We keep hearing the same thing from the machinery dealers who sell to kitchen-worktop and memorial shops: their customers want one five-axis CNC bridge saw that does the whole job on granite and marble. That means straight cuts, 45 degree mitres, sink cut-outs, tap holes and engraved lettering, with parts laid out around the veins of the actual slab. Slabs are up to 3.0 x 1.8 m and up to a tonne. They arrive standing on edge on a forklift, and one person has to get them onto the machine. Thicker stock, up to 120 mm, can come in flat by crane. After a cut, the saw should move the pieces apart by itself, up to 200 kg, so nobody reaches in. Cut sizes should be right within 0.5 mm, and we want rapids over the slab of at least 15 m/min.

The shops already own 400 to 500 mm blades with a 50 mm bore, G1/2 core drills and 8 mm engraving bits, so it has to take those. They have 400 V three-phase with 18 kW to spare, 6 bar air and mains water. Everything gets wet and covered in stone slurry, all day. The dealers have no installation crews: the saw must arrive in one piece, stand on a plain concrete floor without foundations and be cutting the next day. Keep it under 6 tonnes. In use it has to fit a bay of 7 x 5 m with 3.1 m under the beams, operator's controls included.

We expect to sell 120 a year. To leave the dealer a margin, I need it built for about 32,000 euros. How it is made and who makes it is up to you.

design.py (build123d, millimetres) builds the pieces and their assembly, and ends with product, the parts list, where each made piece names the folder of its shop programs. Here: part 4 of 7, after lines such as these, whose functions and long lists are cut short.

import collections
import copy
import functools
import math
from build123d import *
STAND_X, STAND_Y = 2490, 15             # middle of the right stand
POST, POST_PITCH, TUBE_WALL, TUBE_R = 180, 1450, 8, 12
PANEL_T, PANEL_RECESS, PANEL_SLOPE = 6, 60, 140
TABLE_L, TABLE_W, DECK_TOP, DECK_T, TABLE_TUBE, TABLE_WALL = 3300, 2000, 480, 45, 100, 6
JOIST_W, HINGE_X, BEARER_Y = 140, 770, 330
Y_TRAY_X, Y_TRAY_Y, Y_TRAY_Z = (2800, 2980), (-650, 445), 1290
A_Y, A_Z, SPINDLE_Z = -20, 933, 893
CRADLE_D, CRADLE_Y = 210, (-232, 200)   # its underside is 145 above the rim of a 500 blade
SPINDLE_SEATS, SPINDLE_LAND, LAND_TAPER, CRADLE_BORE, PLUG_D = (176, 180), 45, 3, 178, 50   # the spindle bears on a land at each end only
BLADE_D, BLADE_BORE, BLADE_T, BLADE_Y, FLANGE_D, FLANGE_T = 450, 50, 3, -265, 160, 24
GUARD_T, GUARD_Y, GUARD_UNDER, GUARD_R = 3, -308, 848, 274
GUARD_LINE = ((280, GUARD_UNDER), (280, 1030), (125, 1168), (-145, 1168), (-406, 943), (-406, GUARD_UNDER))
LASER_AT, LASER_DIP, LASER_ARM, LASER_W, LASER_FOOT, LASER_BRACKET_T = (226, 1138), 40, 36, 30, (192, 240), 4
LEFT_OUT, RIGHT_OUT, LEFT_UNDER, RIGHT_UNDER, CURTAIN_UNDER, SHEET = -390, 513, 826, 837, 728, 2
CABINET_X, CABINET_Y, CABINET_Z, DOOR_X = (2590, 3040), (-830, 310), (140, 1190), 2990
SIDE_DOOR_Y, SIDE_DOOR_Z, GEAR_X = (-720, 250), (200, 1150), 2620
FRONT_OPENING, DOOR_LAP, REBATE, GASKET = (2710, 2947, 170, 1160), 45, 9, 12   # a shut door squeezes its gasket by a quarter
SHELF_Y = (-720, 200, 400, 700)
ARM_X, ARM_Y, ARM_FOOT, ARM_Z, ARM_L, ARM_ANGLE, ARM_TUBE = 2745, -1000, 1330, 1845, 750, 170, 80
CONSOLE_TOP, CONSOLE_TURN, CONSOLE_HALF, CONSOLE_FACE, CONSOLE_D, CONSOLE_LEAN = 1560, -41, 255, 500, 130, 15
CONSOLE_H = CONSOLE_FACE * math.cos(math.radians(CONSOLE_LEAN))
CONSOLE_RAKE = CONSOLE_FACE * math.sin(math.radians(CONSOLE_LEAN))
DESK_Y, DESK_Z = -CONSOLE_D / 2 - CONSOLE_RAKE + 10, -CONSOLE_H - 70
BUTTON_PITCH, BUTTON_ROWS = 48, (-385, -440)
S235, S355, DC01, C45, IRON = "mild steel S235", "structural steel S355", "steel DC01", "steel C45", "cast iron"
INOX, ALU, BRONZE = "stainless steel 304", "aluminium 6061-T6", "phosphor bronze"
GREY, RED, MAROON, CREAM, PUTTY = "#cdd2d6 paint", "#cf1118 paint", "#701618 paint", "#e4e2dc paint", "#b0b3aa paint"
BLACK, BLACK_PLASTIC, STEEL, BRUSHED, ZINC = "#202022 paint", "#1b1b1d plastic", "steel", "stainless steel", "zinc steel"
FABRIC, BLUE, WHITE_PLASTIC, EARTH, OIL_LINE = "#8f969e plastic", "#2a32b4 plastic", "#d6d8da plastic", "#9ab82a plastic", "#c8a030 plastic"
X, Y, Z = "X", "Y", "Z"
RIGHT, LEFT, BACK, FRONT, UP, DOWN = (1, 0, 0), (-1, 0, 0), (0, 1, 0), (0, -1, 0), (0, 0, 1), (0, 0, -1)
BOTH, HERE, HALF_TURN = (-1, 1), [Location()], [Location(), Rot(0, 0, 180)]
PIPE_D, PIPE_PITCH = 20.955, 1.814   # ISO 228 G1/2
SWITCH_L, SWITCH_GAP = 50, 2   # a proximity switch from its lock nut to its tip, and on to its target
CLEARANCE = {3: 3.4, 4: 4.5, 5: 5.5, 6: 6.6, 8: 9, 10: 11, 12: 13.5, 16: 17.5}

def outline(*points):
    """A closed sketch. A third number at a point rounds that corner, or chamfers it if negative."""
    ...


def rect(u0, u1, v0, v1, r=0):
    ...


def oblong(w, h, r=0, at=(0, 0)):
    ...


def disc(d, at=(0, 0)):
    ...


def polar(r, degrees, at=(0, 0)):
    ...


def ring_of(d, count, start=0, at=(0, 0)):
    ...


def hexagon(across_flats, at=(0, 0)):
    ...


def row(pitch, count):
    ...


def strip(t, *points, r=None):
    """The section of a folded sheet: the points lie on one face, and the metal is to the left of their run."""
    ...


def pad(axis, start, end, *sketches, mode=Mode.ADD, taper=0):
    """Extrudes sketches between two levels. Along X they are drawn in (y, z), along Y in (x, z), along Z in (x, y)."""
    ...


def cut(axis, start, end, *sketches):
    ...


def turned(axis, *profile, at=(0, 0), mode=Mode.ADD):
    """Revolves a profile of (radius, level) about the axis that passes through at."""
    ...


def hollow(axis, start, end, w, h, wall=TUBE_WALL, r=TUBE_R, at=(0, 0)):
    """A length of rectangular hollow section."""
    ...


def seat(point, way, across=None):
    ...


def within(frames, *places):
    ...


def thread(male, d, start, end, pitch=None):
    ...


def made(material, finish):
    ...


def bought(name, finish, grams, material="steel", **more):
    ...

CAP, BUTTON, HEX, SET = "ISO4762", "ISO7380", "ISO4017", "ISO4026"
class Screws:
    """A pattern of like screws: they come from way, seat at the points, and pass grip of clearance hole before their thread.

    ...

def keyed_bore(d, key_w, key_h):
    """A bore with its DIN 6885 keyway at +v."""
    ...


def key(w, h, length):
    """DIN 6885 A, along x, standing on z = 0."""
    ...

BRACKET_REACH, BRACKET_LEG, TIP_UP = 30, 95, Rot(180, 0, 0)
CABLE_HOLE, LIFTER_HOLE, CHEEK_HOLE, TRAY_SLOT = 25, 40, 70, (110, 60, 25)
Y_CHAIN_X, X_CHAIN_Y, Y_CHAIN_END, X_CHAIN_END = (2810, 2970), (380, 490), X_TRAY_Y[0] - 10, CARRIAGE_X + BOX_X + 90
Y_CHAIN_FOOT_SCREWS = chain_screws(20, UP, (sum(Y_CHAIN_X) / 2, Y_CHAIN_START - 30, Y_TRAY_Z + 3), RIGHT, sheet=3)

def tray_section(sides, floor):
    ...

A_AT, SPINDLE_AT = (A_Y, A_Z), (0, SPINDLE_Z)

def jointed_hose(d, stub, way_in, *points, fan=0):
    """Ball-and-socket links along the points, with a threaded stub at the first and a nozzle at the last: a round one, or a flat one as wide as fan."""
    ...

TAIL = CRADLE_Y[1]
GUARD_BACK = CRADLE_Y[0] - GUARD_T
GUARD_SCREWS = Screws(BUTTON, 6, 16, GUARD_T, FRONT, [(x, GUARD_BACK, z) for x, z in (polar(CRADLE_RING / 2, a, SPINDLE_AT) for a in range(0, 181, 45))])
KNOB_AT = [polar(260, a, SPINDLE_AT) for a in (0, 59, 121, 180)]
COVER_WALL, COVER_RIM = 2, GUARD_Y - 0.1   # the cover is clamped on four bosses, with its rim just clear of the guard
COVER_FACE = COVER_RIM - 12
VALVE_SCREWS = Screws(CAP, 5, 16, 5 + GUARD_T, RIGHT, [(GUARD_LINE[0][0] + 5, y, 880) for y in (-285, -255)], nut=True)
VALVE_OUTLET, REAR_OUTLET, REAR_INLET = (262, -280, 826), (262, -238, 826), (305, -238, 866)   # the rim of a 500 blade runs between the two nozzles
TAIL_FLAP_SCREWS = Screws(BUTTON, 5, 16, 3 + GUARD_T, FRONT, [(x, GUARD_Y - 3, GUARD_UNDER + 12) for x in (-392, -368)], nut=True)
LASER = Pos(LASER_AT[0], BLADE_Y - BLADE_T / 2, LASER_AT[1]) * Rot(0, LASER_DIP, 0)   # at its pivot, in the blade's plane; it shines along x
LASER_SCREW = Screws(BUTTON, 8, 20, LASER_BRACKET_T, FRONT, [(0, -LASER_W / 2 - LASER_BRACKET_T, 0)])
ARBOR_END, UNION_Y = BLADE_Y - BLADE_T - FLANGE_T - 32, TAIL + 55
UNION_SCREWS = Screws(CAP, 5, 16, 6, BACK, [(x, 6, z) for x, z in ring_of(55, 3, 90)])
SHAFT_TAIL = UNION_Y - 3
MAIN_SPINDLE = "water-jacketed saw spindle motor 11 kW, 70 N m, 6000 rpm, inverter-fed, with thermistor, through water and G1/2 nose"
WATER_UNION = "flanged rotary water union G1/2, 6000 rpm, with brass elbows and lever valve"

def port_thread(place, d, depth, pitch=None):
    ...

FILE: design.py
@bought(MAIN_SPINDLE, STEEL, 22000, threads=[thread(True, 48, (0, ARBOR_END + 31, SPINDLE_Z), (0, ARBOR_END, SPINDLE_Z), 1.5),
                                             thread(False, PIPE_D, (0, ARBOR_END, SPINDLE_Z), (0, ARBOR_END + 22, SPINDLE_Z), PIPE_PITCH),   # takes a core drill or finger bit
                                             thread(False, PIPE_D, (0, SHAFT_TAIL, SPINDLE_Z), (0, SHAFT_TAIL - 18, SPINDLE_Z), PIPE_PITCH)])
def make_saw_spindle_rotor():
    with BuildPart() as p:
        front, shoulder, r = CRADLE_Y[0] + 2, BLADE_Y + FLANGE_T, BLADE_BORE / 2 - 0.01
        turned(Y, (PIPE_D / 2, ARBOR_END), (24, ARBOR_END, -1.5), (24, ARBOR_END + 33), (r, ARBOR_END + 34), (r, shoulder), (35, shoulder), (35, front + 100.1), (55, front + 100.1), (55, TAIL - 70.1), (35, TAIL - 70.1),
               (35, TAIL - 10.1), (15, TAIL - 10.1), (15, SHAFT_TAIL), (PIPE_D / 2, SHAFT_TAIL), (PIPE_D / 2, SHAFT_TAIL - 18), (5, SHAFT_TAIL - 18), (5, ARBOR_END + 22), (PIPE_D / 2, ARBOR_END + 22), at=SPINDLE_AT)
        cut(FLANGE_KEY, 0, 9, oblong(20, 14, 7))
    return p.part


FLANGE_KEY = seat((0, BLADE_Y + FLANGE_T / 2, SPINDLE_Z + BLADE_BORE / 2 - 5.5), UP, BACK)


@bought("parallel key DIN 6885 A 14x9x20", STEEL, 17)
def make_flange_key():
    return key(14, 9, 20)


@made(C45, "#55524e paint")
def make_blade_flange():
    """Relieved, so that it grips the blade at its rim."""
    with BuildPart() as p:
        bore, rim = BLADE_BORE / 2, FLANGE_D / 2
        turned(Y, (bore, 1.5), (rim - 18, 1.5), (rim - 18, 0), (rim, 0, -0.5), (rim, 8), (42, FLANGE_T), (bore, FLANGE_T, -0.8))
        cut(Y, 0, FLANGE_T, keyed_bore(BLADE_BORE, 14, 3.8)[1])
    return p.part


@bought(f"segmented diamond saw blade {BLADE_D} x {BLADE_BORE}", STEEL, 3700)
def make_saw_blade():
    with BuildPart() as p:
        pad(Y, -BLADE_T, 0, disc(BLADE_D - 20))
        pad(Y, -BLADE_T - 0.4, 0.4, disc(BLADE_D) - disc(BLADE_D - 20))   # diamond segments
        cut(Y, -BLADE_T - 1, 1, disc(BLADE_BORE), *[Rot(0, 0, 360 * k / 32) * rect(BLADE_D / 2 - 24, BLADE_D / 2 + 2, -1.6, 1.6) for k in range(32)])
    return p.part


@bought("arbor nut M48x1.5, left-hand", "blackened steel", 260, threads=[thread(False, 48, (0, 0, 0), (0, -18, 0), 1.5)])
def make_arbor_nut():
    with BuildPart() as p:
        pad(Y, -18, 0, hexagon(65))
        cut(Y, -18, 0, disc(48))
    return p.part


@bought(WATER_UNION, BRUSHED, 120, "stainless steel", threads=[thread(True, PIPE_D, (0, SHAFT_TAIL - UNION_Y, 0), (0, SHAFT_TAIL - UNION_Y - 15, 0), PIPE_PITCH)])
def make_water_union_rotor():
    """Screws into the tail of the saw's shaft and turns with it; the union's face seal lies at its far end."""
    with BuildPart() as p:
        seat_y = SHAFT_TAIL - UNION_Y
        turned(Y, (4, seat_y - 15), (PIPE_D / 2, seat_y - 15, -1), (PIPE_D / 2, seat_y), (13, seat_y), (13, -0.1), (8, -0.1), (8, 8), (14, 8), (14, 20), (8, 20), (8, 44), (4, 44))
    return p.part


@bought(WATER_UNION, "brass", 900, "brass")
def make_water_union():
    with BuildPart() as p:
        turned(Y, (8.05, 0), (33, 0), (33, 6), (22, 6), (22, 62, -1.5), (0, 62), (0, 50), (4, 50), (4, 44), (8.05, 44), (8.05, 20.05), (14.05, 20.05), (14.05, 7.95), (8.05, 7.95))
        pad(Z, -72, -15, hexagon(22, (0, 34)))
        pad(X, 0, 62, hexagon(20, (34, -60)))
        pad(X, 26, 50, disc(30, (34, -60)))
        pad(Y, 34, 54, disc(9, (38, -60)))
        pad(Y, 54, 57, rect(31, 45, -102, -52, 6))   # lever
        UNION_SCREWS.clear()
    return p.part


@made(INOX, BRUSHED)
def make_guard_back():
    with BuildPart() as p:
        first, *roof, last = GUARD_LINE
        pad(Y, GUARD_BACK, CRADLE_Y[0], outline(first, *[(*q, 2 * GUARD_T) for q in roof], last))
        cut(Y, GUARD_BACK, CRADLE_Y[0], disc(SPINDLE_SEATS[0] - 6, SPINDLE_AT))
        GUARD_SCREWS.clear()
    return p.part


@made(INOX, BRUSHED)
def make_guard_band():
    with BuildPart() as p:
        pad(Y, GUARD_Y + GUARD_T, GUARD_BACK, strip(GUARD_T, *GUARD_LINE))
        VALVE_SCREWS.clear()
    return p.part


@made(INOX, BRUSHED)
def make_guard_front():
    with BuildPart() as p:
        first, *roof, last = GUARD_LINE
        pad(Y, GUARD_Y, GUARD_Y + GUARD_T, outline(first, *[(*q, 2 * GUARD_T) for q in roof], last))
        cut(Y, GUARD_Y, GUARD_Y + GUARD_T, disc(504, SPINDLE_AT), *[disc(CLEARANCE[6], at) for at in KNOB_AT])   # passes a 500 blade
        TAIL_FLAP_SCREWS.clear()
    return p.part


@made(INOX, BRUSHED)
def make_laser_bracket():
    """Stands on the guard's right shoulder, so that the laser's line swivels and tilts with the blade."""
    with BuildPart() as p:
        ((x0, z0), (x1, z1)), (x, z), face = GUARD_LINE[1:3], LASER_AT, LASER.position.Y - LASER_W / 2
        foot = [(u, z0 + (z1 - z0) * (u - x0) / (x1 - x0)) for u in LASER_FOOT]
        pad(Y, face, face - LASER_BRACKET_T, outline(*foot, (x + 24, z + 14, 16), (x - 18, z + 14, 16)))
        LASER_SCREW.at(LASER).clear()
    return p.part


@bought("red line laser 24 V 30 mW, IP67, in a swivel clamp", "#3a3432 paint", 200, "aluminium", threads=LASER_SCREW.threads())
def make_line_laser():
    """One screw draws its clamp against the bracket, at any dip."""
    with BuildPart() as p:
        pad(Y, -LASER_W / 2, LASER_W / 2, rect(-11, 13, -12, LASER_ARM + 15, 5))
        turned(X, (0, 0), (10, 0), (10, 26), (13, 26, -1), (13, 52, -1), (9, 52), (9, 86, -1), (0, 86), at=(0, LASER_ARM))   # barrel, focusing ring and lens tube
        LASER_SCREW.tap()
    return p.part


@made(INOX, BRUSHED)
def make_knob_boss():
    with BuildPart() as p:
        pad(Z, 0, GUARD_Y - COVER_FACE - COVER_WALL, disc(12) - disc(6))
    return p.part


@functools.cache
def guard_cover_form(inset):
    """A shallow dish with a skirt; it runs on behind the guard's front."""
    with BuildPart() as p:
        face = COVER_FACE + inset
        turned(Y, (0, COVER_RIM + 6), (GUARD_R + 1 - inset, COVER_RIM + 6), (GUARD_R - inset, face, 7 - inset), (245, face, 60), (70, face - 13, 300), (0, face - 13), at=SPINDLE_AT)
    return p.part


@made(DC01, RED)
def make_guard_cover():
    """Steel, to hold a thrown segment."""
    with BuildPart() as p:
        add(guard_cover_form(0))
        add(guard_cover_form(COVER_WALL), mode=Mode.SUBTRACT)
        pad(X, -300, 300, rect(COVER_RIM - 40, COVER_RIM, GUARD_UNDER, 1200), mode=Mode.INTERSECT)
        cut(Y, COVER_RIM - 40, COVER_FACE + COVER_WALL + 1, disc(50, SPINDLE_AT), *[disc(CLEARANCE[6], at) for at in KNOB_AT])
    return p.part


@bought("star knob 26 with M6x20 stud", BLACK_PLASTIC, 14, "PA6", threads=[thread(True, 6, (0, 0, 0), (0, 0, -20))])
def make_guard_knob():
    with BuildPart() as p:
        turned(Z, (0, -20), (3, -20, -0.6), (3, 0), (6.5, 0), (6.5, 8), (13, 11), (13, 19, 2), (0, 19))
        cut(Z, 8, 19, *[disc(7, at) for at in ring_of(28, 6)])
    return p.part


@made("silicone", "#eceae4 plastic")
def make_tail_flap():
    with BuildPart() as p:
        x, top = GUARD_LINE[-1][0], GUARD_UNDER + 24
        pad(Y, GUARD_Y - 3, GUARD_Y, outline((x + 50, top, 4), (x, top, 4), (x - 26, 790, 120), (x - 8, 700, 20), (x + 42, 700, 12), (x + 28, 790, 100)))
        TAIL_FLAP_SCREWS.clear()
    return p.part


@bought("blade water valve G1/2 with a second, open way, hose elbows and mounting lug", "nickel", 700, "brass",
        threads=[port_thread(seat(outlet, LEFT), PIPE_D, 12, PIPE_PITCH) for outlet in (VALVE_OUTLET, REAR_OUTLET)])
def make_water_valve():
    """The valve feeds the front nozzle; the open way leads the water from the spindle's jacket to the rear one."""
    with BuildPart() as p:
        x, at, wall = VALVE_OUTLET[0], VALVE_OUTLET[1:], GUARD_LINE[0][0]
        pad(X, wall, wall + 5, rect(-296, -244, at[1], 892, 4))
        pad(X, x, x + 135, disc(22, at))
        for start in (x, x + 45, x + 85):
            pad(X, start, start + 22, hexagon(28, at))
        pad(Z, at[1] - 11, at[1] + 55, disc(24, (x + 128, at[0])))
        pad(X, x, x + 22, hexagon(28, REAR_OUTLET[1:]), rect(at[0], REAR_OUTLET[1], at[1] - 8, at[1] + 8))
        pad(X, x, REAR_INLET[0] + 10, disc(22, REAR_OUTLET[1:]))
        pad(Z, at[1], REAR_INLET[2], disc(14, REAR_INLET[:2]))
        cut(X, x, x + 12, disc(PIPE_D, at), disc(PIPE_D, REAR_OUTLET[1:]))
        VALVE_SCREWS.clear()
    return p.part


BLADE_HOSE, BLADE_HOSE_THREADS = "jointed coolant hose with flat nozzle, G1/2", [thread(True, PIPE_D, (0, 0, 0), (10, 0, 0), PIPE_PITCH)]


@bought(BLADE_HOSE, BLUE, 70, "acetal", threads=BLADE_HOSE_THREADS)
def make_blade_nozzle():
    """Plays on the blade's front face, 55 inside its rim; it is bent up by hand for a mitre or a deep cut."""
    return jointed_hose(24, PIPE_D, RIGHT, (0, 0, 0), (-48, -10, -8), (-125, -20, -52), (-190, -22, -81), (-228, -8, -91), fan=42)


@bought(BLADE_HOSE, BLUE, 55, "acetal", threads=BLADE_HOSE_THREADS)
def make_rear_nozzle():
    """Plays on the back face, which is the upper one in a mitre."""
    return jointed_hose(24, PIPE_D, RIGHT, (0, 0, 0), (-48, 2, -8), (-105, 8, -38), (-145, 8, -58), (-178, -6, -70), fan=42)


# ================================================================ cabinet and power pack
CAB_IN, CAB_OUT = CABINET_X
CAB_FRONT, CAB_BACK = CABINET_Y
CAB_UNDER, CAB_TOP = CABINET_Z
SHELF_TOP, DOOR_KNEE = CAB_UNDER - SHEET, (2680, CAB_FRONT + 42)
SHELVES = [Pos(0, y) for y in SHELF_Y]
SHELF_SCREWS = Screws(CAP, 8, 20, SHEET + 5, UP, [(x, 32, CAB_UNDER) for x in (2700, 2940)], nut=True)
PACK_SCREWS = Screws(CAP, 8, 25, 6 + 5, UP, [(x, 32, SHELF_TOP + 6) for x in (2700, 2940)], nut=True)
DOOR_HINGES = [seat((DOOR_X + 2, CAB_FRONT, z), FRONT, RIGHT) for z in (337, 990)]
DOOR_HINGES += [seat((CAB_OUT, SIDE_DOOR_Y[1] - 1, z), RIGHT, BACK) for z in (337, 990)]
HINGE_LEAVES, LEAF_SCREWS = [Pos(side * 17, 0) for side in BOTH], Screws(BUTTON, 5, 16, 6 + SHEET, UP, [(0, y, 6) for y in (-26, 26)])
HINGE_SCREWS = LEAF_SCREWS.at(*HINGE_LEAVES)
DOOR_LOCKS, CATCH_DEPTH = [seat((2875, CAB_FRONT, 386), FRONT, DOWN), seat((CAB_OUT, SIDE_DOOR_Y[0] + DOOR_LAP + 18, 700), RIGHT, BACK)], 23
FRAME_DEPTH = SHEET + REBATE
CAM_SCREW = Screws(CAP, 6, 12, 4, DOWN, [(0, 0, -CATCH_DEPTH - 4)])
VENTS = [seat((2872, CAB_FRONT, 1036), FRONT, RIGHT), seat((CAB_OUT, 80, 340), RIGHT, BACK)]
VENT_SCREWS = Screws(BUTTON, 5, 20, 8 + SHEET, UP, [(x, y, 8) for x in (-66, 66) for y in (-66, 66)], nut=True)
ISOLATOR = seat((2853, CAB_FRONT, 772), FRONT, RIGHT)
ISOLATOR_SCREWS = Screws(BUTTON, 5, 20, 8 + SHEET, UP, [(x, x, 8) for x in (-26, 26)], nut=True)
CABINET_INLET, ROOF_WAY, LOOM_X, LOOM_Z, GLAND = (2900, 100), (2860, -690), sum(Y_CHAIN_X) / 2, 1120, 40
CABINET_GLANDS = [seat((*CABINET_INLET, SHELF_TOP), DOWN), seat((*ROOF_WAY, CAB_TOP + SHEET), UP, RIGHT)]
LOOM_ENTRY = seat((LOOM_X, CAB_BACK, LOOM_Z), BACK, RIGHT)
ENTRY_SCREWS = Screws(BUTTON, 5, 20, 10 + SHEET, UP, [(x, y, 10) for x in (-80, 80) for y in (-40, 40)], nut=True)
LOOM = {   # each cable that leaves the cabinet's back: its diameter, and its lane to the right and down from the loom's middle
    "Y": (14, -52, 0), "X": (14, -34, 8), "Z": (14, 34, -12), "C": (12, -30, -12), "A": (12, -17, -5), "saw": (20, 0, -13), "engraver": (12, 17, -5),
    "Y switches": (5, -52, 14), "signals": (9, 35, 15), "camera": (7, 31, 2), "water valve": (5, -30, -26), "pump": (12, 55, 0), "tilt valve": (6, 55, 18),
    "table switch": (5, 20, 30), "tilt switch": (5, 8, 30), "stop station": (6, -6, 30),
}
ROOF_LEADS = {"screen": (10, 4.5, 0), "buttons": (8, -4.6, -3.3), "stop": (6, -3, 4.8), "park switch": (5, 3, 9)}   # diameter, and place in the roof's gland
FRAME_EARTH = (2800, SHELF_Y[1] + 32)
EARTH_STUDS = [Pos(*FRAME_EARTH, SHELF_TOP), seat((2915, CAB_FRONT + SHEET, 240), BACK), *[seat((CAB_OUT - SHEET, y, 500), LEFT) for y in (170, 280)]]   # frame, both doors, cabinet
SERVICES = seat((2700, CAB_BACK, 950), BACK, LEFT)
SERVICE_SCREWS = Screws(CAP, 5, 16, 5 + SHEET, UP, [(x, 0, 5) for x in (-62, 62)], nut=True)
GEAR = {   # width, height, depth, and the middle of each on the mounting plate
    "servo": (70, 190, 180, [(-620 + 90 * k, 980) for k in range(5)]),
    "saw inverter": (180, 300, 190, [(110, 930)]),
    "side inverter": (130, 240, 170, [(-90, 960)]),
    "controller": (240, 150, 70, [(-540, 690)]),
    "supply": (110, 200, 110, [(-310, 680)]),
    "fuses": (100, 70, 80, [(-430, 305)]),
    "safety relay": (45, 100, 115, [(-190, 660)]),
    "contactor": (75, 120, 120, [(-90, 660), (10, 660)]),
    "breakers": (220, 90, 75, [(-540, 430)]),
    "filter": (70, 230, 100, [(150, 420)]),
    "resistor": (80, 230, 50, [(30, 400)]),
    "starter": (45, 100, 100, [(-330, 430)]),
    "earth": (120, 60, 45, [(-170, 300)]),
}


def gear_places(kind):
    return [seat((GEAR_X, y, z), RIGHT, BACK) for y, z in GEAR[kind][3]]


GEAR_SCREWS = {kind: Screws(CAP, 5, 8, 3, UP, [(0, end * (size[1] / 2 + 9), 3) for end in BOTH]) for kind, size in GEAR.items()}


def panel_openings(hinges, lock, vent):
    HINGE_SCREWS.at(*hinges).clear()
    VENT_SCREWS.at(vent).clear()
    cut(lock, -SHEET, 0, disc(22.3))
    cut(vent, -SHEET, 0, oblong(116, 116, 6))


@made(S235, RED)
def make_shelf_bracket():
    with BuildPart() as p:
        root, tip = STAND_X + POST / 2, DOOR_X
        pad(X, root, tip, strip(5, (60, SHELF_TOP), (0, SHELF_TOP), (0, SHELF_TOP - 32), r=6))
        pad(Y, 0, 5, outline((root, SHELF_TOP - 12), (tip, SHELF_TOP - 12), (tip, SHELF_TOP - 32), (tip - 180, SHELF_TOP - 68), (root, SHELF_TOP - 68)))
        SHELF_SCREWS.clear()
    return p.part


def cabinet_plan():
    return outline((CAB_IN, DOOR_KNEE[1]), (DOOR_KNEE[0], CAB_FRONT), (CAB_OUT, CAB_FRONT, 2 * SHEET), (CAB_OUT, CAB_BACK, 2 * SHEET), (CAB_IN, CAB_BACK, 2 * SHEET))


@made(DC01, PUTTY)
def make_cabinet_floor():
    with BuildPart() as p:
        pad(Z, SHELF_TOP, CAB_UNDER, cabinet_plan())
        cut(Z, SHELF_TOP, CAB_UNDER, disc(GLAND + 0.5, CABINET_INLET), disc(22, FRAME_EARTH))
        SHELF_SCREWS.at(*SHELVES[:2]).clear()
    return p.part


@made(DC01, PUTTY)
def make_cabinet_roof():
    with BuildPart() as p:
        pad(Z, CAB_TOP, CAB_TOP + SHEET, cabinet_plan())
        cut(Z, CAB_TOP, CAB_TOP + SHEET, disc(GLAND + 0.5, ROOF_WAY))
    return p.part


@made(DC01, PUTTY)
def make_cabinet_back():
    with BuildPart() as p:
        pad(Z, *CABINET_Z, strip(SHEET, (CAB_OUT - 30, CAB_BACK), (CAB_IN, CAB_BACK), (CAB_IN, DOOR_KNEE[1] + 2)))
        cut(LOOM_ENTRY, -SHEET, 0, oblong(140, 80, 20))
        SERVICE_SCREWS.at(SERVICES).clear()
        ENTRY_SCREWS.at(LOOM_ENTRY).clear()
    return p.part


@made(DC01, PUTTY)
def make_cabinet_side():
    with BuildPart() as p:
        pad(Z, *CABINET_Z, strip(SHEET, (DOOR_X + 4, CAB_FRONT), (CAB_OUT, CAB_FRONT), (CAB_OUT, CAB_BACK), (CAB_OUT - 30, CAB_BACK)))
        cut(X, CAB_OUT - SHEET, CAB_OUT, rect(*SIDE_DOOR_Y, *SIDE_DOOR_Z, 4))
        HINGE_SCREWS.at(*DOOR_HINGES).clear()
    return p.part


@made(DC01, PUTTY)
def make_front_door():
    with BuildPart() as p:
        pad(Z, CAB_UNDER + 2, CAB_TOP - 2, strip(SHEET, (CAB_IN + 5, DOOR_KNEE[1] - 2), (DOOR_KNEE[0], CAB_FRONT), (DOOR_X, CAB_FRONT)))
        panel_openings(DOOR_HINGES[:2], DOOR_LOCKS[0], VENTS[0])
        cut(ISOLATOR, -SHEET, 0, disc(50))
        ISOLATOR_SCREWS.at(ISOLATOR).clear()
    return p.part


@made(DC01, PUTTY)
def make_side_door():
    with BuildPart() as p:
        low, high = SIDE_DOOR_Z[0] + 3, SIDE_DOOR_Z[1] - 3
        pad(Y, SIDE_DOOR_Y[0] + 3, SIDE_DOOR_Y[1] - 3, strip(SHEET, (CAB_OUT - 10, low), (CAB_OUT, low), (CAB_OUT, high), (CAB_OUT - 10, high)))
        panel_openings(DOOR_HINGES[2:], DOOR_LOCKS[1], VENTS[1])
    return p.part


@made(DC01, PUTTY)
def make_front_door_frame():
    """A bulkhead behind the door, seam-welded all round; what gets past the door's edges runs down before it and out below."""
    with BuildPart() as p:
        face = CAB_FRONT + FRAME_DEPTH
        pad(Z, *CABINET_Z, strip(SHEET, (CAB_IN + SHEET, DOOR_KNEE[1] + 12), (DOOR_KNEE[0] + 3, face), (CAB_OUT - SHEET, face)))
        cut(Y, face, face + SHEET, rect(*FRONT_OPENING, 6))
    return p.part


SIDE_OPENING = (SIDE_DOOR_Y[0] + DOOR_LAP, SIDE_DOOR_Y[1] - DOOR_LAP, SIDE_DOOR_Z[0] + DOOR_LAP, SIDE_DOOR_Z[1] - DOOR_LAP)


@made(DC01, PUTTY)
def make_side_door_frame():
    """A shallow pan, seam-welded behind the cut-out and at its corners; outside the gasket it is a gutter."""
    with BuildPart() as p:
        (front, back), (low, high) = ((a - 4, b + 4) for a, b in (SIDE_DOOR_Y, SIDE_DOOR_Z))
        wall, floor, bend = CAB_OUT - SHEET, CAB_OUT - FRAME_DEPTH - SHEET, 2 * SHEET
        pad(Y, front + bend, back - bend, strip(SHEET, (wall, high), (floor, high), (floor, low), (wall, low)))
        pad(Z, low + bend, high - bend, strip(SHEET, (wall, back), (floor, back), (floor, front), (wall, front)))
        cut(X, floor, floor + SHEET, rect(*SIDE_OPENING, 6))
    return p.part


def door_gasket(axis, face, way, opening):
    """Round an opening in a frame that lies so far behind this outer face; drawn at its free height."""
    (u0, u1, v0, v1), middle = opening, face + way * (SHEET + REBATE / 2)
    with BuildPart() as p:
        outer, inner = (rect(u0 - out, u1 + out, v0 - out, v1 + out, 6 + out) for out in (3 + GASKET, 3))
        pad(axis, middle - GASKET / 2, middle + GASKET / 2, outer - inner)
    return p.part


DOOR_GASKET = f"self-adhesive closed-cell EPDM foam door seal {GASKET} x {GASKET}"


@bought(DOOR_GASKET + ", 2.6 m", BLACK_PLASTIC, 55, "foam")
def make_front_door_seal():
    return door_gasket(Y, CAB_FRONT, 1, FRONT_OPENING)


@bought(DOOR_GASKET + ", 3.6 m", BLACK_PLASTIC, 75, "foam")
def make_side_door_seal():
    return door_gasket(X, CAB_OUT, -1, SIDE_OPENING)


@made(S235, PUTTY)
def make_mounting_plate():
    with BuildPart() as p:
        front, back, wall = SIDE_DOOR_Y[0] + 20, SIDE_DOOR_Y[1] - 20, CAB_IN + SHEET
        pad(Z, SIDE_DOOR_Z[0] + 15, SIDE_DOOR_Z[1] - 15, strip(5, (wall, front), (GEAR_X, front), (GEAR_X, back), (wall, back)))
        for kind, screws in GEAR_SCREWS.items():
            screws.at(*gear_places(kind)).tap(through=5)
    return p.part


def switchgear(kind, fins=0):
    """A case with two mounting ears, a terminal strip at each end and a raised front; fins is the depth of its heat sink."""
    w, h, d, _ = GEAR[kind]
    with BuildPart() as p:
        pad(Z, 0, 3, oblong(min(w, 40), h + 34, 3))
        pad(Z, 0, d - 14, oblong(w, h, 3))
        pad(Z, d - 14, d, oblong(w - 6, h - 50, 3))
        cut(Z, d - 24, d - 14, *[disc(5, (x, end * (h / 2 - 12))) for x in row(11, min(w // 14, 6)) for end in BOTH])
        if fins:
            cut(Y, -h / 2, h / 2, *[rect(x - 3.5, x + 3.5, 4, fins) for x in row(10, w // 10 - 1)])
        GEAR_SCREWS[kind].clear()
    return p.part


@bought("servo drive 400 V, 2 kW, 8 A rated, 24 A peak, with safe torque off, dynamic brake and brake output", BLACK_PLASTIC, 2200, "ABS")
def make_servo_drive():
    return switchgear("servo", fins=50)


@bought("spindle inverter 400 V, 15 kW, 32 A, with brake chopper and safe torque off", "#3c4650 plastic", 7500, "ABS")
def make_saw_inverter():
    return switchgear("saw inverter", fins=90)


@bought("spindle inverter 400 V, 4 kW, 9 A, with safe torque off", "#3c4650 plastic", 3500, "ABS")
def make_side_inverter():
    return switchgear("side inverter", fins=70)


@bought("five-axis CNC controller 24 V with fieldbus, 32 inputs and 32 outputs", "#2d5a8c plastic", 1800, "ABS")
def make_cnc_controller():
    return switchgear("controller")


@bought("power supply 400 V to 24 V, 20 A", "aluminium", 2000, "aluminium")
def make_power_supply():
    return switchgear("supply")


@bought("electronic fuse module 24 V, eight ways of 1 to 6 A", "#3c4650 plastic", 250, "PA6")
def make_fuse_module():
    return switchgear("fuses")


@bought("two-channel safety relay 24 V with instant and 3 s delayed contacts", "#e8c81e plastic", 350, "ABS")
def make_safety_relay():
    return switchgear("safety relay")


@bought("contactor 400 V 50 A, 24 V coil", WHITE_PLASTIC, 1000, "PA6")
def make_contactor():
    return switchgear("contactor")


@bought("row of circuit breakers 400 V: 50 A main, branches of 32 A, 16 A, 10 A, 10 A and 4 A", WHITE_PLASTIC, 1400, "PA6")
def make_breakers():
    return switchgear("breakers")


@bought("three-phase line filter 400 V 50 A", "aluminium", 1900, "aluminium")
def make_line_filter():
    return switchgear("filter")


@bought("braking resistor 40 ohm 1000 W", "aluminium", 1500, "aluminium")
def make_braking_resistor():
    return switchgear("resistor")


@bought("motor starter 400 V 2.2 kW with overload relay, 24 V coil", WHITE_PLASTIC, 500, "PA6")
def make_pump_starter():
    return switchgear("starter")


@bought("row of protective earth terminals, 10 mm2", EARTH, 300, "PA6")
def make_earth_terminals():
    return switchgear("earth")


@bought("earth stud M6x16 for welding, with toothed washer, ring lug and nut", "brass", 9, "steel")
def make_earth_stud():
    with BuildPart() as p:
        turned(Z, (0, 0), (6, 0), (6, 4), (3, 4), (3, 16, -0.6), (0, 16))
        pad(Z, 4, 9, hexagon(10))
    return p.part


GLAND_THREADS = [thread(True, GLAND, (0, 0, 0), (0, 0, -12), 1.5)]


def cable_gland(*leads):
    """Each lead as its diameter and place."""
    with BuildPart() as p:
        turned(Z, (0, -12), (GLAND / 2, -12, -1), (GLAND / 2, 0), (22, 0), (22, 28, 6), (0, 28))
        pad(Z, 0, 7, hexagon(46))
        cut(Z, -12, 28, *[disc(d + 0.2, (x, y)) for d, x, y in leads])
    return p.part


@bought(f"cable gland M{GLAND}x1.5 with strain relief, IP68", BLACK_PLASTIC, 45, "PA6", threads=GLAND_THREADS)
def make_cable_gland():
    return cable_gland((25, 0, 0))


@bought(f"cable gland M{GLAND}x1.5 with four-hole sealing insert, IP68", BLACK_PLASTIC, 55, "PA6", threads=GLAND_THREADS)
def make_roof_gland():
    return cable_gland(*ROOF_LEADS.values())


@bought(f"gland nut M{GLAND}x1.5", BLACK_PLASTIC, 9, "PA6", threads=[thread(False, GLAND, (0, 0, 0), (0, 0, -8), 1.5)])
def make_gland_nut():
    with BuildPart() as p:
        pad(Z, -8, 0, hexagon(50) - disc(GLAND))
    return p.part


@bought("split cable entry plate 180 x 100 with rubber inserts and strain relief, IP65", BLACK_PLASTIC, 190, "PA6")
def make_cable_entry():
    with BuildPart() as p:
        pad(Z, 0, 10, oblong(180, 100, 8))
        cut(Z, 0, 10, *[disc(d + 0.2, (right, down)) for d, right, down in LOOM.values()])
        ENTRY_SCREWS.clear()
    return p.part


@bought("surface door hinge 56 x 84", BLACK, 120, "zinc")
def make_door_hinge():
    with BuildPart() as p:
        pad(Z, 0, 6, oblong(56, 84, 4))
        pad(Y, -42, 42, disc(13, (0, 7)))
        HINGE_SCREWS.clear()
    return p.part


def panel_thread(length):
    return [thread(True, 22, (0, 0, 0), (0, 0, -length), 1)]


@bought("quarter-turn cabinet lock M22x1 with key", "chrome", 70, "zinc", threads=panel_thread(20) + CAM_SCREW.threads())
def make_door_lock():
    with BuildPart() as p:
        turned(Z, (0, -CATCH_DEPTH), (11, -CATCH_DEPTH, -1), (11, 0), (14, 0), (12, 5), (0, 5))
        pad(X, -1, 1, rect(-10, 10, 5, 26, 5))
        CAM_SCREW.tap()
    return p.part


@bought("lock cam 40 x 20 x 4, square drive", ZINC, 28)
def make_lock_cam():
    with BuildPart() as p:
        pad(Z, -CATCH_DEPTH - 4, -CATCH_DEPTH, rect(-40, 10, -10, 10, 6))
        CAM_SCREW.clear()
    return p.part


@made(S235, PUTTY)
def make_hinge_backer():
    """Welded behind the sheet, so that a hinge is screwed on from outside."""
    with BuildPart() as p:
        pad(Z, -SHEET - 8, -SHEET, oblong(20, 72, 4))
        LEAF_SCREWS.tap(through=8)
    return p.part


@made(S235, PUTTY)
def make_door_catch():
    """Welded behind a door's frame; the lock's cam turns in behind it and draws the door onto its gasket."""
    with BuildPart() as p:
        pad(Y, -60, 160, rect(-48, -18, -CATCH_DEPTH, -FRAME_DEPTH - SHEET))
    return p.part


@bought("panel nut M22x1", BLACK_PLASTIC, 3, "PA6", threads=[thread(False, 22, (0, 0, 0), (0, 0, -7), 1)])
def make_panel_nut():
    with BuildPart() as p:
        pad(Z, -7, 0, hexagon(27))
        cut(Z, -7, 0, disc(22))
    return p.part


@bought("louvred filter fan 150 x 150, 24 V 12 W, 100 m3/h", WHITE_PLASTIC, 380, "ABS")
def make_filter_fan():
    with BuildPart() as p:
        pad(Z, 0, 8, oblong(150, 150, 5))
        pad(Z, -45, 0, oblong(114, 114, 6))
        cut(Z, -45, 8, oblong(106, 106, 4))
        pad(X, -58, 58, *[outline((y + 6, 4), (y + 7, 8), (y - 4, 16), (y - 6, 14)) for y in row(13, 9)])
        VENT_SCREWS.clear()
    return p.part


MAIN_ISOLATOR = "rotary main isolator 400 V 63 A, door mounted"


@bought(MAIN_ISOLATOR, "#e8c81e plastic", 260, "PA6")
def make_isolator():
    with BuildPart() as p:
        pad(Z, 0, 8, oblong(68, 68, 5))
        pad(Z, -65, 0, disc(48))
        cut(Z, 0, 8, disc(8))
        ISOLATOR_SCREWS.clear()
    return p.part


@bought(MAIN_ISOLATOR, "#c0181c plastic", 40, "PA6")
def make_isolator_handle():
    with BuildPart() as p:
        turned(Z, (0, 0), (4, 0), (4, 8), (27, 8), (26, 20), (0, 20))
        pad(Z, 20, 36, oblong(54, 12, 4))
    return p.part


@bought("hydraulic power pack 2.2 kW 400 V, 12 MPa, 9 l/min, 30 l tank, with directional valve", "#2d5a8c paint", 70000)
def make_power_pack():
    with BuildPart() as p:
        front, back = SHELF_Y[2] + 10, SHELF_Y[3] + 54
        pad(Z, SHELF_TOP, SHELF_TOP + 6, rect(2610, 2980, front, back, 8))
        pad(Z, SHELF_TOP, 440, rect(2610, 2980, front + 42, back - 42, 15))
        turned(Z, (0, 440), (100, 440), (100, 455), (88, 455), (88, 720), (94, 720), (94, 790, 20), (0, 790), at=(2730, (front + back) / 2))
        pad(Z, 440, 560, oblong(80, 160, 4, (2910, (front + back) / 2)))
        PACK_SCREWS.at(*SHELVES[2:]).clear()
    return p.part


@bought("air filter regulator with shut-off valve, and water inlet with solenoid valve 24 V, on one plate", "#3c4650 paint", 1900, "aluminium")
def make_service_unit():
    with BuildPart() as p:
        pad(Z, 0, 5, oblong(144, 70, 5))
        pad(Z, 0, 60, oblong(100, 60, 5))
        pad(Y, -130, -30, disc(40, (-25, 32)), disc(26, (28, 32)))
        SERVICE_SCREWS.clear()
    return p.part


HOLDER = seat((STAND_X - 8, STAND_Y - (POST_PITCH + POST) / 2, 580), FRONT, RIGHT)
STOP_STATION = seat((20 - PANEL_T - STAND_X - POST / 2, -400, 1000), LEFT, FRONT)   # on the left stand's outer panel
HOLDER_SCREWS = Screws(CAP, 5, 12, 5, UP, [(x, 0, 13) for x in (-32, 32)])


@made(S235, GREY)
def make_holder_pad():
    with BuildPart() as p:
        pad(Z, 0, 8, oblong(84, 40, 4))
        HOLDER_SCREWS.tap(through=8)
    return p.part


@bought("magnetic holder for the jog pendant", MAROON, 260, "aluminium")
def make_pendant_holder():
    with BuildPart() as p:
        pad(Z, 8, 13, oblong(84, 40, 4))
        pad(Z, 13, 52, oblong(46, 66, 8))
        HOLDER_SCREWS.clear()
    return p.part


@bought("emergency stop station IP65, two channels, 24 V", "#c0181c plastic", 160, "PC")
def make_stop_station():
    with BuildPart() as p:
        pad(Z, 8, 13, oblong(84, 40, 4))
        pad(Z, 13, 62, oblong(52, 68, 6))
        turned(Z, (0, 62), (12, 62), (12, 76), (20, 76), (20, 88, 6), (0, 88))
        HOLDER_SCREWS.clear()
    return p.part


# ================================================================ Y chain tray, console arm and console
OUTRIGGERS = [Pos(0, y) for y in (-500, -100, 300)]
ARM = Pos(ARM_X, ARM_Y) * Rot(0, 0, ARM_ANGLE)
DROP = ARM * Pos(ARM_L, 0)
CONSOLE = Pos(DROP.position.X, DROP.position.Y, CONSOLE_TOP) * Rot(0, 0, CONSOLE_TURN)
FACE = Pos(0, -CONSOLE_D / 2) * Rot(90 - CONSOLE_LEAN, 0, 0)   # x to the right, y up the console's front
SWIVELS = [Pos(ARM_X, ARM_Y, ARM_FOOT) * Rot(0, 0, 90), CONSOLE]
SWIVEL_TOPS = [ARM * Pos(0, 0, ARM_FOOT), DROP * Pos(0, 0, CONSOLE_TOP)]
SWIVEL_H, SOCKET = 45, 92
SWIVEL_SCREWS = Screws(CAP, 6, 16, 8, UP, [(x, y, 8) for x in (-56, 56) for y in (-30, 30)])
PARK_SWITCH = Pos(*polar(82, ARM_ANGLE, (ARM_X, ARM_Y)), ARM_FOOT + BRACKET_LEG)
FLAG_Z = PARK_SWITCH.position.Z + SWITCH_L + SWITCH_GAP
ELBOWS = [ARM * Pos(0, 0, ARM_Z), DROP * Pos(0, 0, ARM_Z) * Rot(0, 0, 180)]
ELBOW_IN, ELBOW_OUT = 55, 115
TUBE_PLAY = 1   # in the sockets of the arm; its screws draw each tube against the back wall
TUBE_WAY = ARM_TUBE + TUBE_PLAY
SOCKET_SCREW = Screws(BUTTON, 6, 12, 6, BACK, [(0, SOCKET / 2, SWIVEL_H + 35)])
ELBOW_SCREWS = Screws(BUTTON, 6, 12, 6, BACK, [(0, SOCKET / 2, 30 - ELBOW_OUT), (ELBOW_OUT - 30, SOCKET / 2, 0)])
SWIVEL = "support arm swivel for 80 x 80 tube, with friction ring and adjustable stops"
CONSOLE_LINE = ((CONSOLE_D / 2, 0), (-CONSOLE_D / 2, 0), (-CONSOLE_D / 2 - CONSOLE_RAKE, -CONSOLE_H), (CONSOLE_D / 2 - CONSOLE_RAKE, -CONSOLE_H))
SCREEN = Pos(0, -155)

SCREEN_SCREWS = Screws(CAP, 5, 12, SHEET, DOWN, [(x, y, -SHEET) for x in (-215, 215) for y in (-110, 110)])
PANEL_SCREWS = Screws(BUTTON, 5, 12, 2 * SHEET, UP, [(x, y, SHEET) for x in (-200, 0, 200) for y in (-318, -474)], nut=True)
CONTROLS = [Pos(x, y, SHEET) for y in BUTTON_ROWS for x in row(BUTTON_PITCH, 8)]
SELECTORS, STOP_BUTTON, START_BUTTON, PUSH_BUTTONS = CONTROLS[:6] + CONTROLS[8:11], CONTROLS[6:7], CONTROLS[7:8], CONTROLS[11:]
CONSOLE_REAR = FACE * Pos(0, 0, -CONSOLE_D * math.cos(math.radians(CONSOLE_LEAN)))
ARM_BUSHES = [seat((ARM_X, ARM_Y, ARM_FOOT - 100), DOWN), seat((ARM_X, ARM_Y, ARM_FOOT), UP)]
CONSOLE_BUSH = seat((215, -CONSOLE_RAKE, -CONSOLE_H), DOWN)
IO_MODULE, IO_H = Pos(0, -94, SHEET - CONSOLE_H), 16
IO_SCREWS = Screws(CAP, 4, 10, SHEET, DOWN, [(x, 0, -SHEET) for x in (-96, 96)])
DESK_RIBS = [Pos(side * 170, 0) for side in BOTH]
BAR_HALF, BAR_D, BAR_BORE = 215, 28, 16
BAR_Y, BAR_Z = DESK_Y - 195 - 14, DESK_Z - 62
BAR_SCREWS = Screws(BUTTON, 6, 10, 3, BACK, [(x, BAR_Y + 17, BAR_Z) for x in (-70, 70)])


@made(S235, RED)
def make_outrigger():
    with BuildPart() as p:
        hollow(X, STAND_X + POST / 2, Y_TRAY_X[1], 50, 50, wall=4, r=6, at=(0, Y_TRAY_Z - 25))
    return p.part


@made(DC01, RED)
def make_y_chain_tray():
    with BuildPart() as p:
        pad(Y, *Y_TRAY_Y, tray_section(Y_TRAY_X, Y_TRAY_Z))
        Y_CHAIN_FOOT_SCREWS.clear()
    return p.part


@made(S235, GREY)
def make_arm_bracket():
    with BuildPart() as p:
        hollow(X, STAND_X + POST / 2, ARM_X + 46, JOIST_W, 100, wall=TABLE_WALL, r=9, at=(ARM_Y, ARM_FOOT - 50))
        cut(Z, ARM_FOOT - 100, ARM_FOOT, disc(CABLE_HOLE, (ARM_X, ARM_Y)))
        SWIVEL_SCREWS.at(SWIVELS[0]).tap(through=TABLE_WALL)
    return p.part


@bought(SWIVEL, GREY, 500, "aluminium")
def make_swivel_base():
    with BuildPart() as p:
        pad(Z, 0, 8, oblong(130, 84, 8))
        turned(Z, (0, 0), (30, 0), (30, 24), (36, 24), (36, 34), (0, 34))
        cut(Z, 0, 34, disc(44))
        SWIVEL_SCREWS.clear()
    return p.part


@bought(SWIVEL, GREY, 700, "aluminium")
def make_swivel_socket():
    with BuildPart() as p:
        pad(Z, 18, SWIVEL_H, disc(SOCKET - 8))
        pad(Z, SWIVEL_H - 6, SWIVEL_H + 60, oblong(SOCKET, SOCKET, 12))
        cut(Z, SWIVEL_H, SWIVEL_H + 60, oblong(TUBE_WAY, TUBE_WAY, 6, (0, -TUBE_PLAY / 2)))
        cut(Z, SWIVEL_H + 12, SWIVEL_H + 15, oblong(SOCKET + 2, SOCKET + 2) - oblong(SOCKET - 3, SOCKET - 3, 10.5))   # seam of its collar
        turned(Z, (0, 18), (30.05, 18), (30.05, 23.95), (36.05, 23.95), (36.05, 34), (22, 34), (22, SWIVEL_H), (0, SWIVEL_H), mode=Mode.SUBTRACT)
        SOCKET_SCREW.clear()
    return p.part


@bought("cast support arm elbow for 80 x 80 tube", GREY, 1300, "aluminium")
def make_arm_elbow():
    with BuildPart() as p:
        def knee(half, r):
            return outline((-half, -ELBOW_OUT), (half, -ELBOW_OUT), (half, -half, 8), (ELBOW_OUT, -half), (ELBOW_OUT, half), (-half, half, r))

        pad(Y, -SOCKET / 2, SOCKET / 2, knee(SOCKET / 2, 70))
        fillet([e for f in p.faces().filter_by(Axis.Y) for e in f.edges() if -ELBOW_OUT + 1 < e.center().Z and e.center().X < ELBOW_OUT - 1], 7)
        for side in BOTH:   # the faceted boss on each cheek
            loft([Plane.XZ.offset(side * SOCKET / 2) * outline((38, -38), (38, 38), (-19, 19), (-38, -38)), Vertex(4, -side * (SOCKET / 2 + 7), -4)], ruled=True)
        cut(Y, -34, 34, knee(34, 58))
        cut(Z, -ELBOW_OUT, -ELBOW_IN, oblong(TUBE_WAY, TUBE_WAY, 6, (0, -TUBE_PLAY / 2)))
        cut(X, ELBOW_IN, ELBOW_OUT, oblong(TUBE_WAY, TUBE_WAY, 6, (-TUBE_PLAY / 2, 0)))
        ELBOW_SCREWS.clear()
    return p.part


def arm_tube(axis, start, end, *patterns, at=(0, 0)):
    with BuildPart() as p:
        hollow(axis, start, end, ARM_TUBE, ARM_TUBE, wall=TABLE_WALL, r=9, at=at)
        for pattern in patterns:
            pattern.tap(through=TABLE_WALL)
    return p.part


@made(S235, GREY)
def make_arm_post():
    return arm_tube(Z, ARM_FOOT + SWIVEL_H, ARM_Z - ELBOW_IN, SOCKET_SCREW.at(Pos(0, 0, ARM_FOOT)), ELBOW_SCREWS.at(Pos(0, 0, ARM_Z)))


@made(S235, GREY)
def make_park_flag():
    """Covers the park switch once the arm is swung 90 degrees or more, out of the way of bridge, head and table."""
    with BuildPart() as p:
        pad(Z, FLAG_Z, FLAG_Z + 6, outline((0, -ARM_TUBE / 2), (-30, -ARM_TUBE / 2), (-30, -95, 6), (0, -95, 6)))
    return p.part


@made(S235, GREY)
def make_arm_beam():
    return arm_tube(X, ELBOW_IN, ARM_L - ELBOW_IN, ELBOW_SCREWS.at(*within([ARM.inverse()], *ELBOWS)), at=(0, ARM_Z))


@made(S235, GREY)
def make_arm_drop():
    return arm_tube(Z, CONSOLE_TOP + SWIVEL_H, ARM_Z - ELBOW_IN, SOCKET_SCREW.at(Pos(0, 0, CONSOLE_TOP)), ELBOW_SCREWS.at(DROP.inverse() * ELBOWS[1]))


@made(DC01, GREY)
def make_console_shell():
    with BuildPart() as p:
        pad(X, SHEET - CONSOLE_HALF, CONSOLE_HALF - SHEET, strip(SHEET, *CONSOLE_LINE))
        cut(FACE, -SHEET, 0, SCREEN * oblong(404, 244, 4), rect(-190, 190, -464, -360, 4))
        cut(Z, -SHEET, 0, disc(44))
        cut(CONSOLE_BUSH, -SHEET, 0, disc(CABLE_HOLE))
        SCREEN_SCREWS.at(FACE * SCREEN).clear()
        PANEL_SCREWS.at(FACE).clear()
        IO_SCREWS.at(IO_MODULE).clear()
        cut(Z, -SHEET, 0, *[disc(CLEARANCE[6], tuple(s.position)[:2]) for s in SWIVEL_SCREWS.places])
    return p.part


@made(S235, GREY)
def make_console_doubler():
    """Spans the whole roof, and takes a lean on the desk from both side walls to the swivel."""
    with BuildPart() as p:
        pad(Z, -SHEET - 8, -SHEET, oblong(2 * (CONSOLE_HALF - SHEET), CONSOLE_D - 14) - disc(44))
        SWIVEL_SCREWS.tap(through=SHEET + 8)
    return p.part


@made(DC01, GREY)
def make_console_side():
    with BuildPart() as p:
        first, *front, last = CONSOLE_LINE
        pad(X, 0, SHEET, outline(first, *[(*q, 2 * SHEET) for q in front], last))
    return p.part


REAR_TOP = CONSOLE_D * math.sin(math.radians(CONSOLE_LEAN))
REAR_SCREWS = Screws(BUTTON, 5, 8, SHEET, DOWN, [(x * (CONSOLE_HALF - 16), REAR_TOP - y, -SHEET) for x in BOTH for y in (60, CONSOLE_FACE - 60)])


@made(S235, GREY)
def make_console_rail():
    with BuildPart() as p:
        pad(Z, 0, 5, rect(-14, 14, REAR_TOP - CONSOLE_FACE + 20, REAR_TOP - 20))
        REAR_SCREWS.at(Pos(16 - CONSOLE_HALF, 0)).tap(through=5)
    return p.part


@made(DC01, GREY)
def make_console_back():
    with BuildPart() as p:
        pad(Z, -SHEET, 0, rect(-CONSOLE_HALF, CONSOLE_HALF, REAR_TOP - CONSOLE_FACE + 3, REAR_TOP - 3, 3))
        REAR_SCREWS.clear()
    return p.part


@made(S235, GREY)
def make_drawing_board():
    with BuildPart() as p:
        pad(Z, -10, -6, rect(CONSOLE_HALF, CONSOLE_HALF + 205, -290, -4, 4))
    return p.part


@made(DC01, GREY)
def make_keyboard_desk():
    with BuildPart() as p:
        front = DESK_Y - 195
        pad(X, -180, 180, strip(3, (front + 20, DESK_Z - 3), (DESK_Y + 3, DESK_Z - 3), (DESK_Y + 3, -CONSOLE_H)))
        pad(X, -CONSOLE_HALF, CONSOLE_HALF - 20, strip(3, (DESK_Y - 20, DESK_Z), (front, DESK_Z), (front, DESK_Z - 28)))
        pad(Z, DESK_Z - 3, DESK_Z, rect(0, CONSOLE_HALF + 150, front + 45, DESK_Y - 20, 8))
        pad(Y, front, front + 3, rect(-95, 95, BAR_Z - 16, DESK_Z - 10, 6))
        BAR_SCREWS.clear()
    return p.part


@made(DC01, GREY)
def make_desk_rib():
    with BuildPart() as p:
        tip, back, under = DESK_Y - 175, DESK_Y + 3, DESK_Z - 3
        pad(X, -1.5, 1.5, outline((tip, under), (back, under, 6), (back, -CONSOLE_H), (back + 108, -CONSOLE_H), (back + 25, under - 25, 20), (tip, under - 10, 4)))
    return p.part


@bought("I/O terminal module 24 V, 16 inputs and 8 lamp outputs", "#2d5a8c plastic", 220, "PA6", threads=IO_SCREWS.threads())
def make_console_terminals():
    with BuildPart() as p:
        pad(Z, 0, IO_H, oblong(360, 36, 3))
        IO_SCREWS.tap()
    return p.part


@made(INOX, "chrome")
def make_handle_bar():
    with BuildPart() as p:
        pad(X, -BAR_HALF, BAR_HALF, disc(BAR_D, (BAR_Y, BAR_Z)) - disc(BAR_BORE, (BAR_Y, BAR_Z)))
        BAR_SCREWS.tap(through=9)
    return p.part


@bought(f"ribbed tube plug {BAR_D}", BLACK_PLASTIC, 5, "TPE")
def make_tube_plug():
    with BuildPart() as p:
        r = BAR_BORE / 2 + 0.25
        turned(Z, (0, -12), (r, -12, -1), (r, 0), (BAR_D / 2, 0), (BAR_D / 2, 5, 3), (0, 5))
    return p.part


@made("aluminium 5052-H32", "#dfe2e6 paint")
def make_button_panel():
    with BuildPart() as p:
        pad(Z, 0, SHEET, rect(-212, 212, -484, -308, 5))
        cut(Z, 0, SHEET, *[disc(22.3, tuple(c.position)[:2]) for c in CONTROLS])
        PANEL_SCREWS.clear()
    return p.part


PANEL_PC = "19 in touchscreen panel PC, 24 V 60 W"


@bought(PANEL_PC, BLACK_PLASTIC, 5200, "ABS", threads=SCREEN_SCREWS.threads(through=12))
def make_panel_pc():
    with BuildPart() as p:
        pad(Z, 0, 14, oblong(462, 285, 14))
        pad(Z, -48, 0, oblong(400, 240, 4))
        cut(Z, 12, 14, oblong(414, 240))
        SCREEN_SCREWS.tap(through=12)
    return p.part


@bought("touch glass of the " + PANEL_PC, "#c9dcf2 plastic", 480, "glass")
def make_touch_glass():
    with BuildPart() as p:
        pad(Z, 12, 14, oblong(413, 239))
    return p.part


def operator(*head):
    """A 22 mm panel operator with its contact block behind."""
    turned(Z, (0, -48), (10, -48), (10, -20), (11, -20), (11, 0), (14.5, 0), (14.5, 7, -1.5), *head)


@bought("selector switch 22 mm, 24 V", BLACK_PLASTIC, 30, "PA6", threads=panel_thread(20))
def make_selector():
    with BuildPart() as p:
        operator((11, 7), (10, 13), (0, 13))
        pad(Z, 13, 26, Rot(0, 0, -30) * oblong(7, 24, 3))
    return p.part


@bought("illuminated push button 22 mm, 24 V", "#a9a4a4 plastic", 26, "PA6", threads=panel_thread(20))
def make_push_button():
    with BuildPart() as p:
        operator((11, 7), (11, 11, 1.5), (0, 11))
    return p.part


@bought("green illuminated push button 22 mm, 24 V", "#2fd8a4 plastic", 26, "PA6", threads=panel_thread(20))
def make_start_button():
    with BuildPart() as p:
        operator((12, 7), (12, 13, 2), (0, 13))
    return p.part


@bought("emergency stop button 22 mm, two channels, 24 V", "#c0181c plastic", 45, "PA6", threads=panel_thread(20))
def make_stop_button():
    with BuildPart() as p:
        operator((10, 7), (10, 16), (20, 16), (20, 28, 6), (0, 28))
    return p.part


@bought("USB keyboard", BLACK_PLASTIC, 600, "ABS")
def make_keyboard():
    with BuildPart() as p:
        pad(Z, 0, 14, oblong(440, 140, 6))
        pad(Z, 14, 21, *[oblong(20, 20, at=(x, y)) for x in row(24, 17) for y in row(24, 5)])
    return p.part


@bought("USB mouse", BLACK_PLASTIC, 90, "ABS")
def make_mouse():
    with BuildPart() as p:
        pad(Z, 0, 36, oblong(64, 108, 30))
        fillet(p.edges().group_by(Axis.Z)[-1], 26)
    return p.part


@bought("radio jog pendant with ten keys and USB receiver", "#dd8a3a plastic", 350, "ABS")
def make_pendant():
    with BuildPart() as p:
        pad(Y, -22, 22, rect(-82, 82, 0, 68, 10))
        pad(Y, -26, -22, *[disc(17, (x, z)) for x in row(25, 5) for z in (20, 48)])
    return p.part


# ================================================================ assembly
Copy = collections.namedtuple("Copy", "name key body place shape")
PLACED, COUNTS = collections.defaultdict(list), collections.Counter()


def register(key, body, shape, places):
    for place in places:
        COUNTS[key.title] += 1
        PLACED[key].append(Copy(f"{key.title}-{COUNTS[key.title]}", key, body, place, place * shape))
    return [c.shape for c in PLACED[key][-len(places):]]


def on(body, make, places=HERE, *inner):
    """Copies of a piece on a body: at each of the places, and within it at each inner one."""
    return register(make, body, make(), within(places, *inner or HERE))
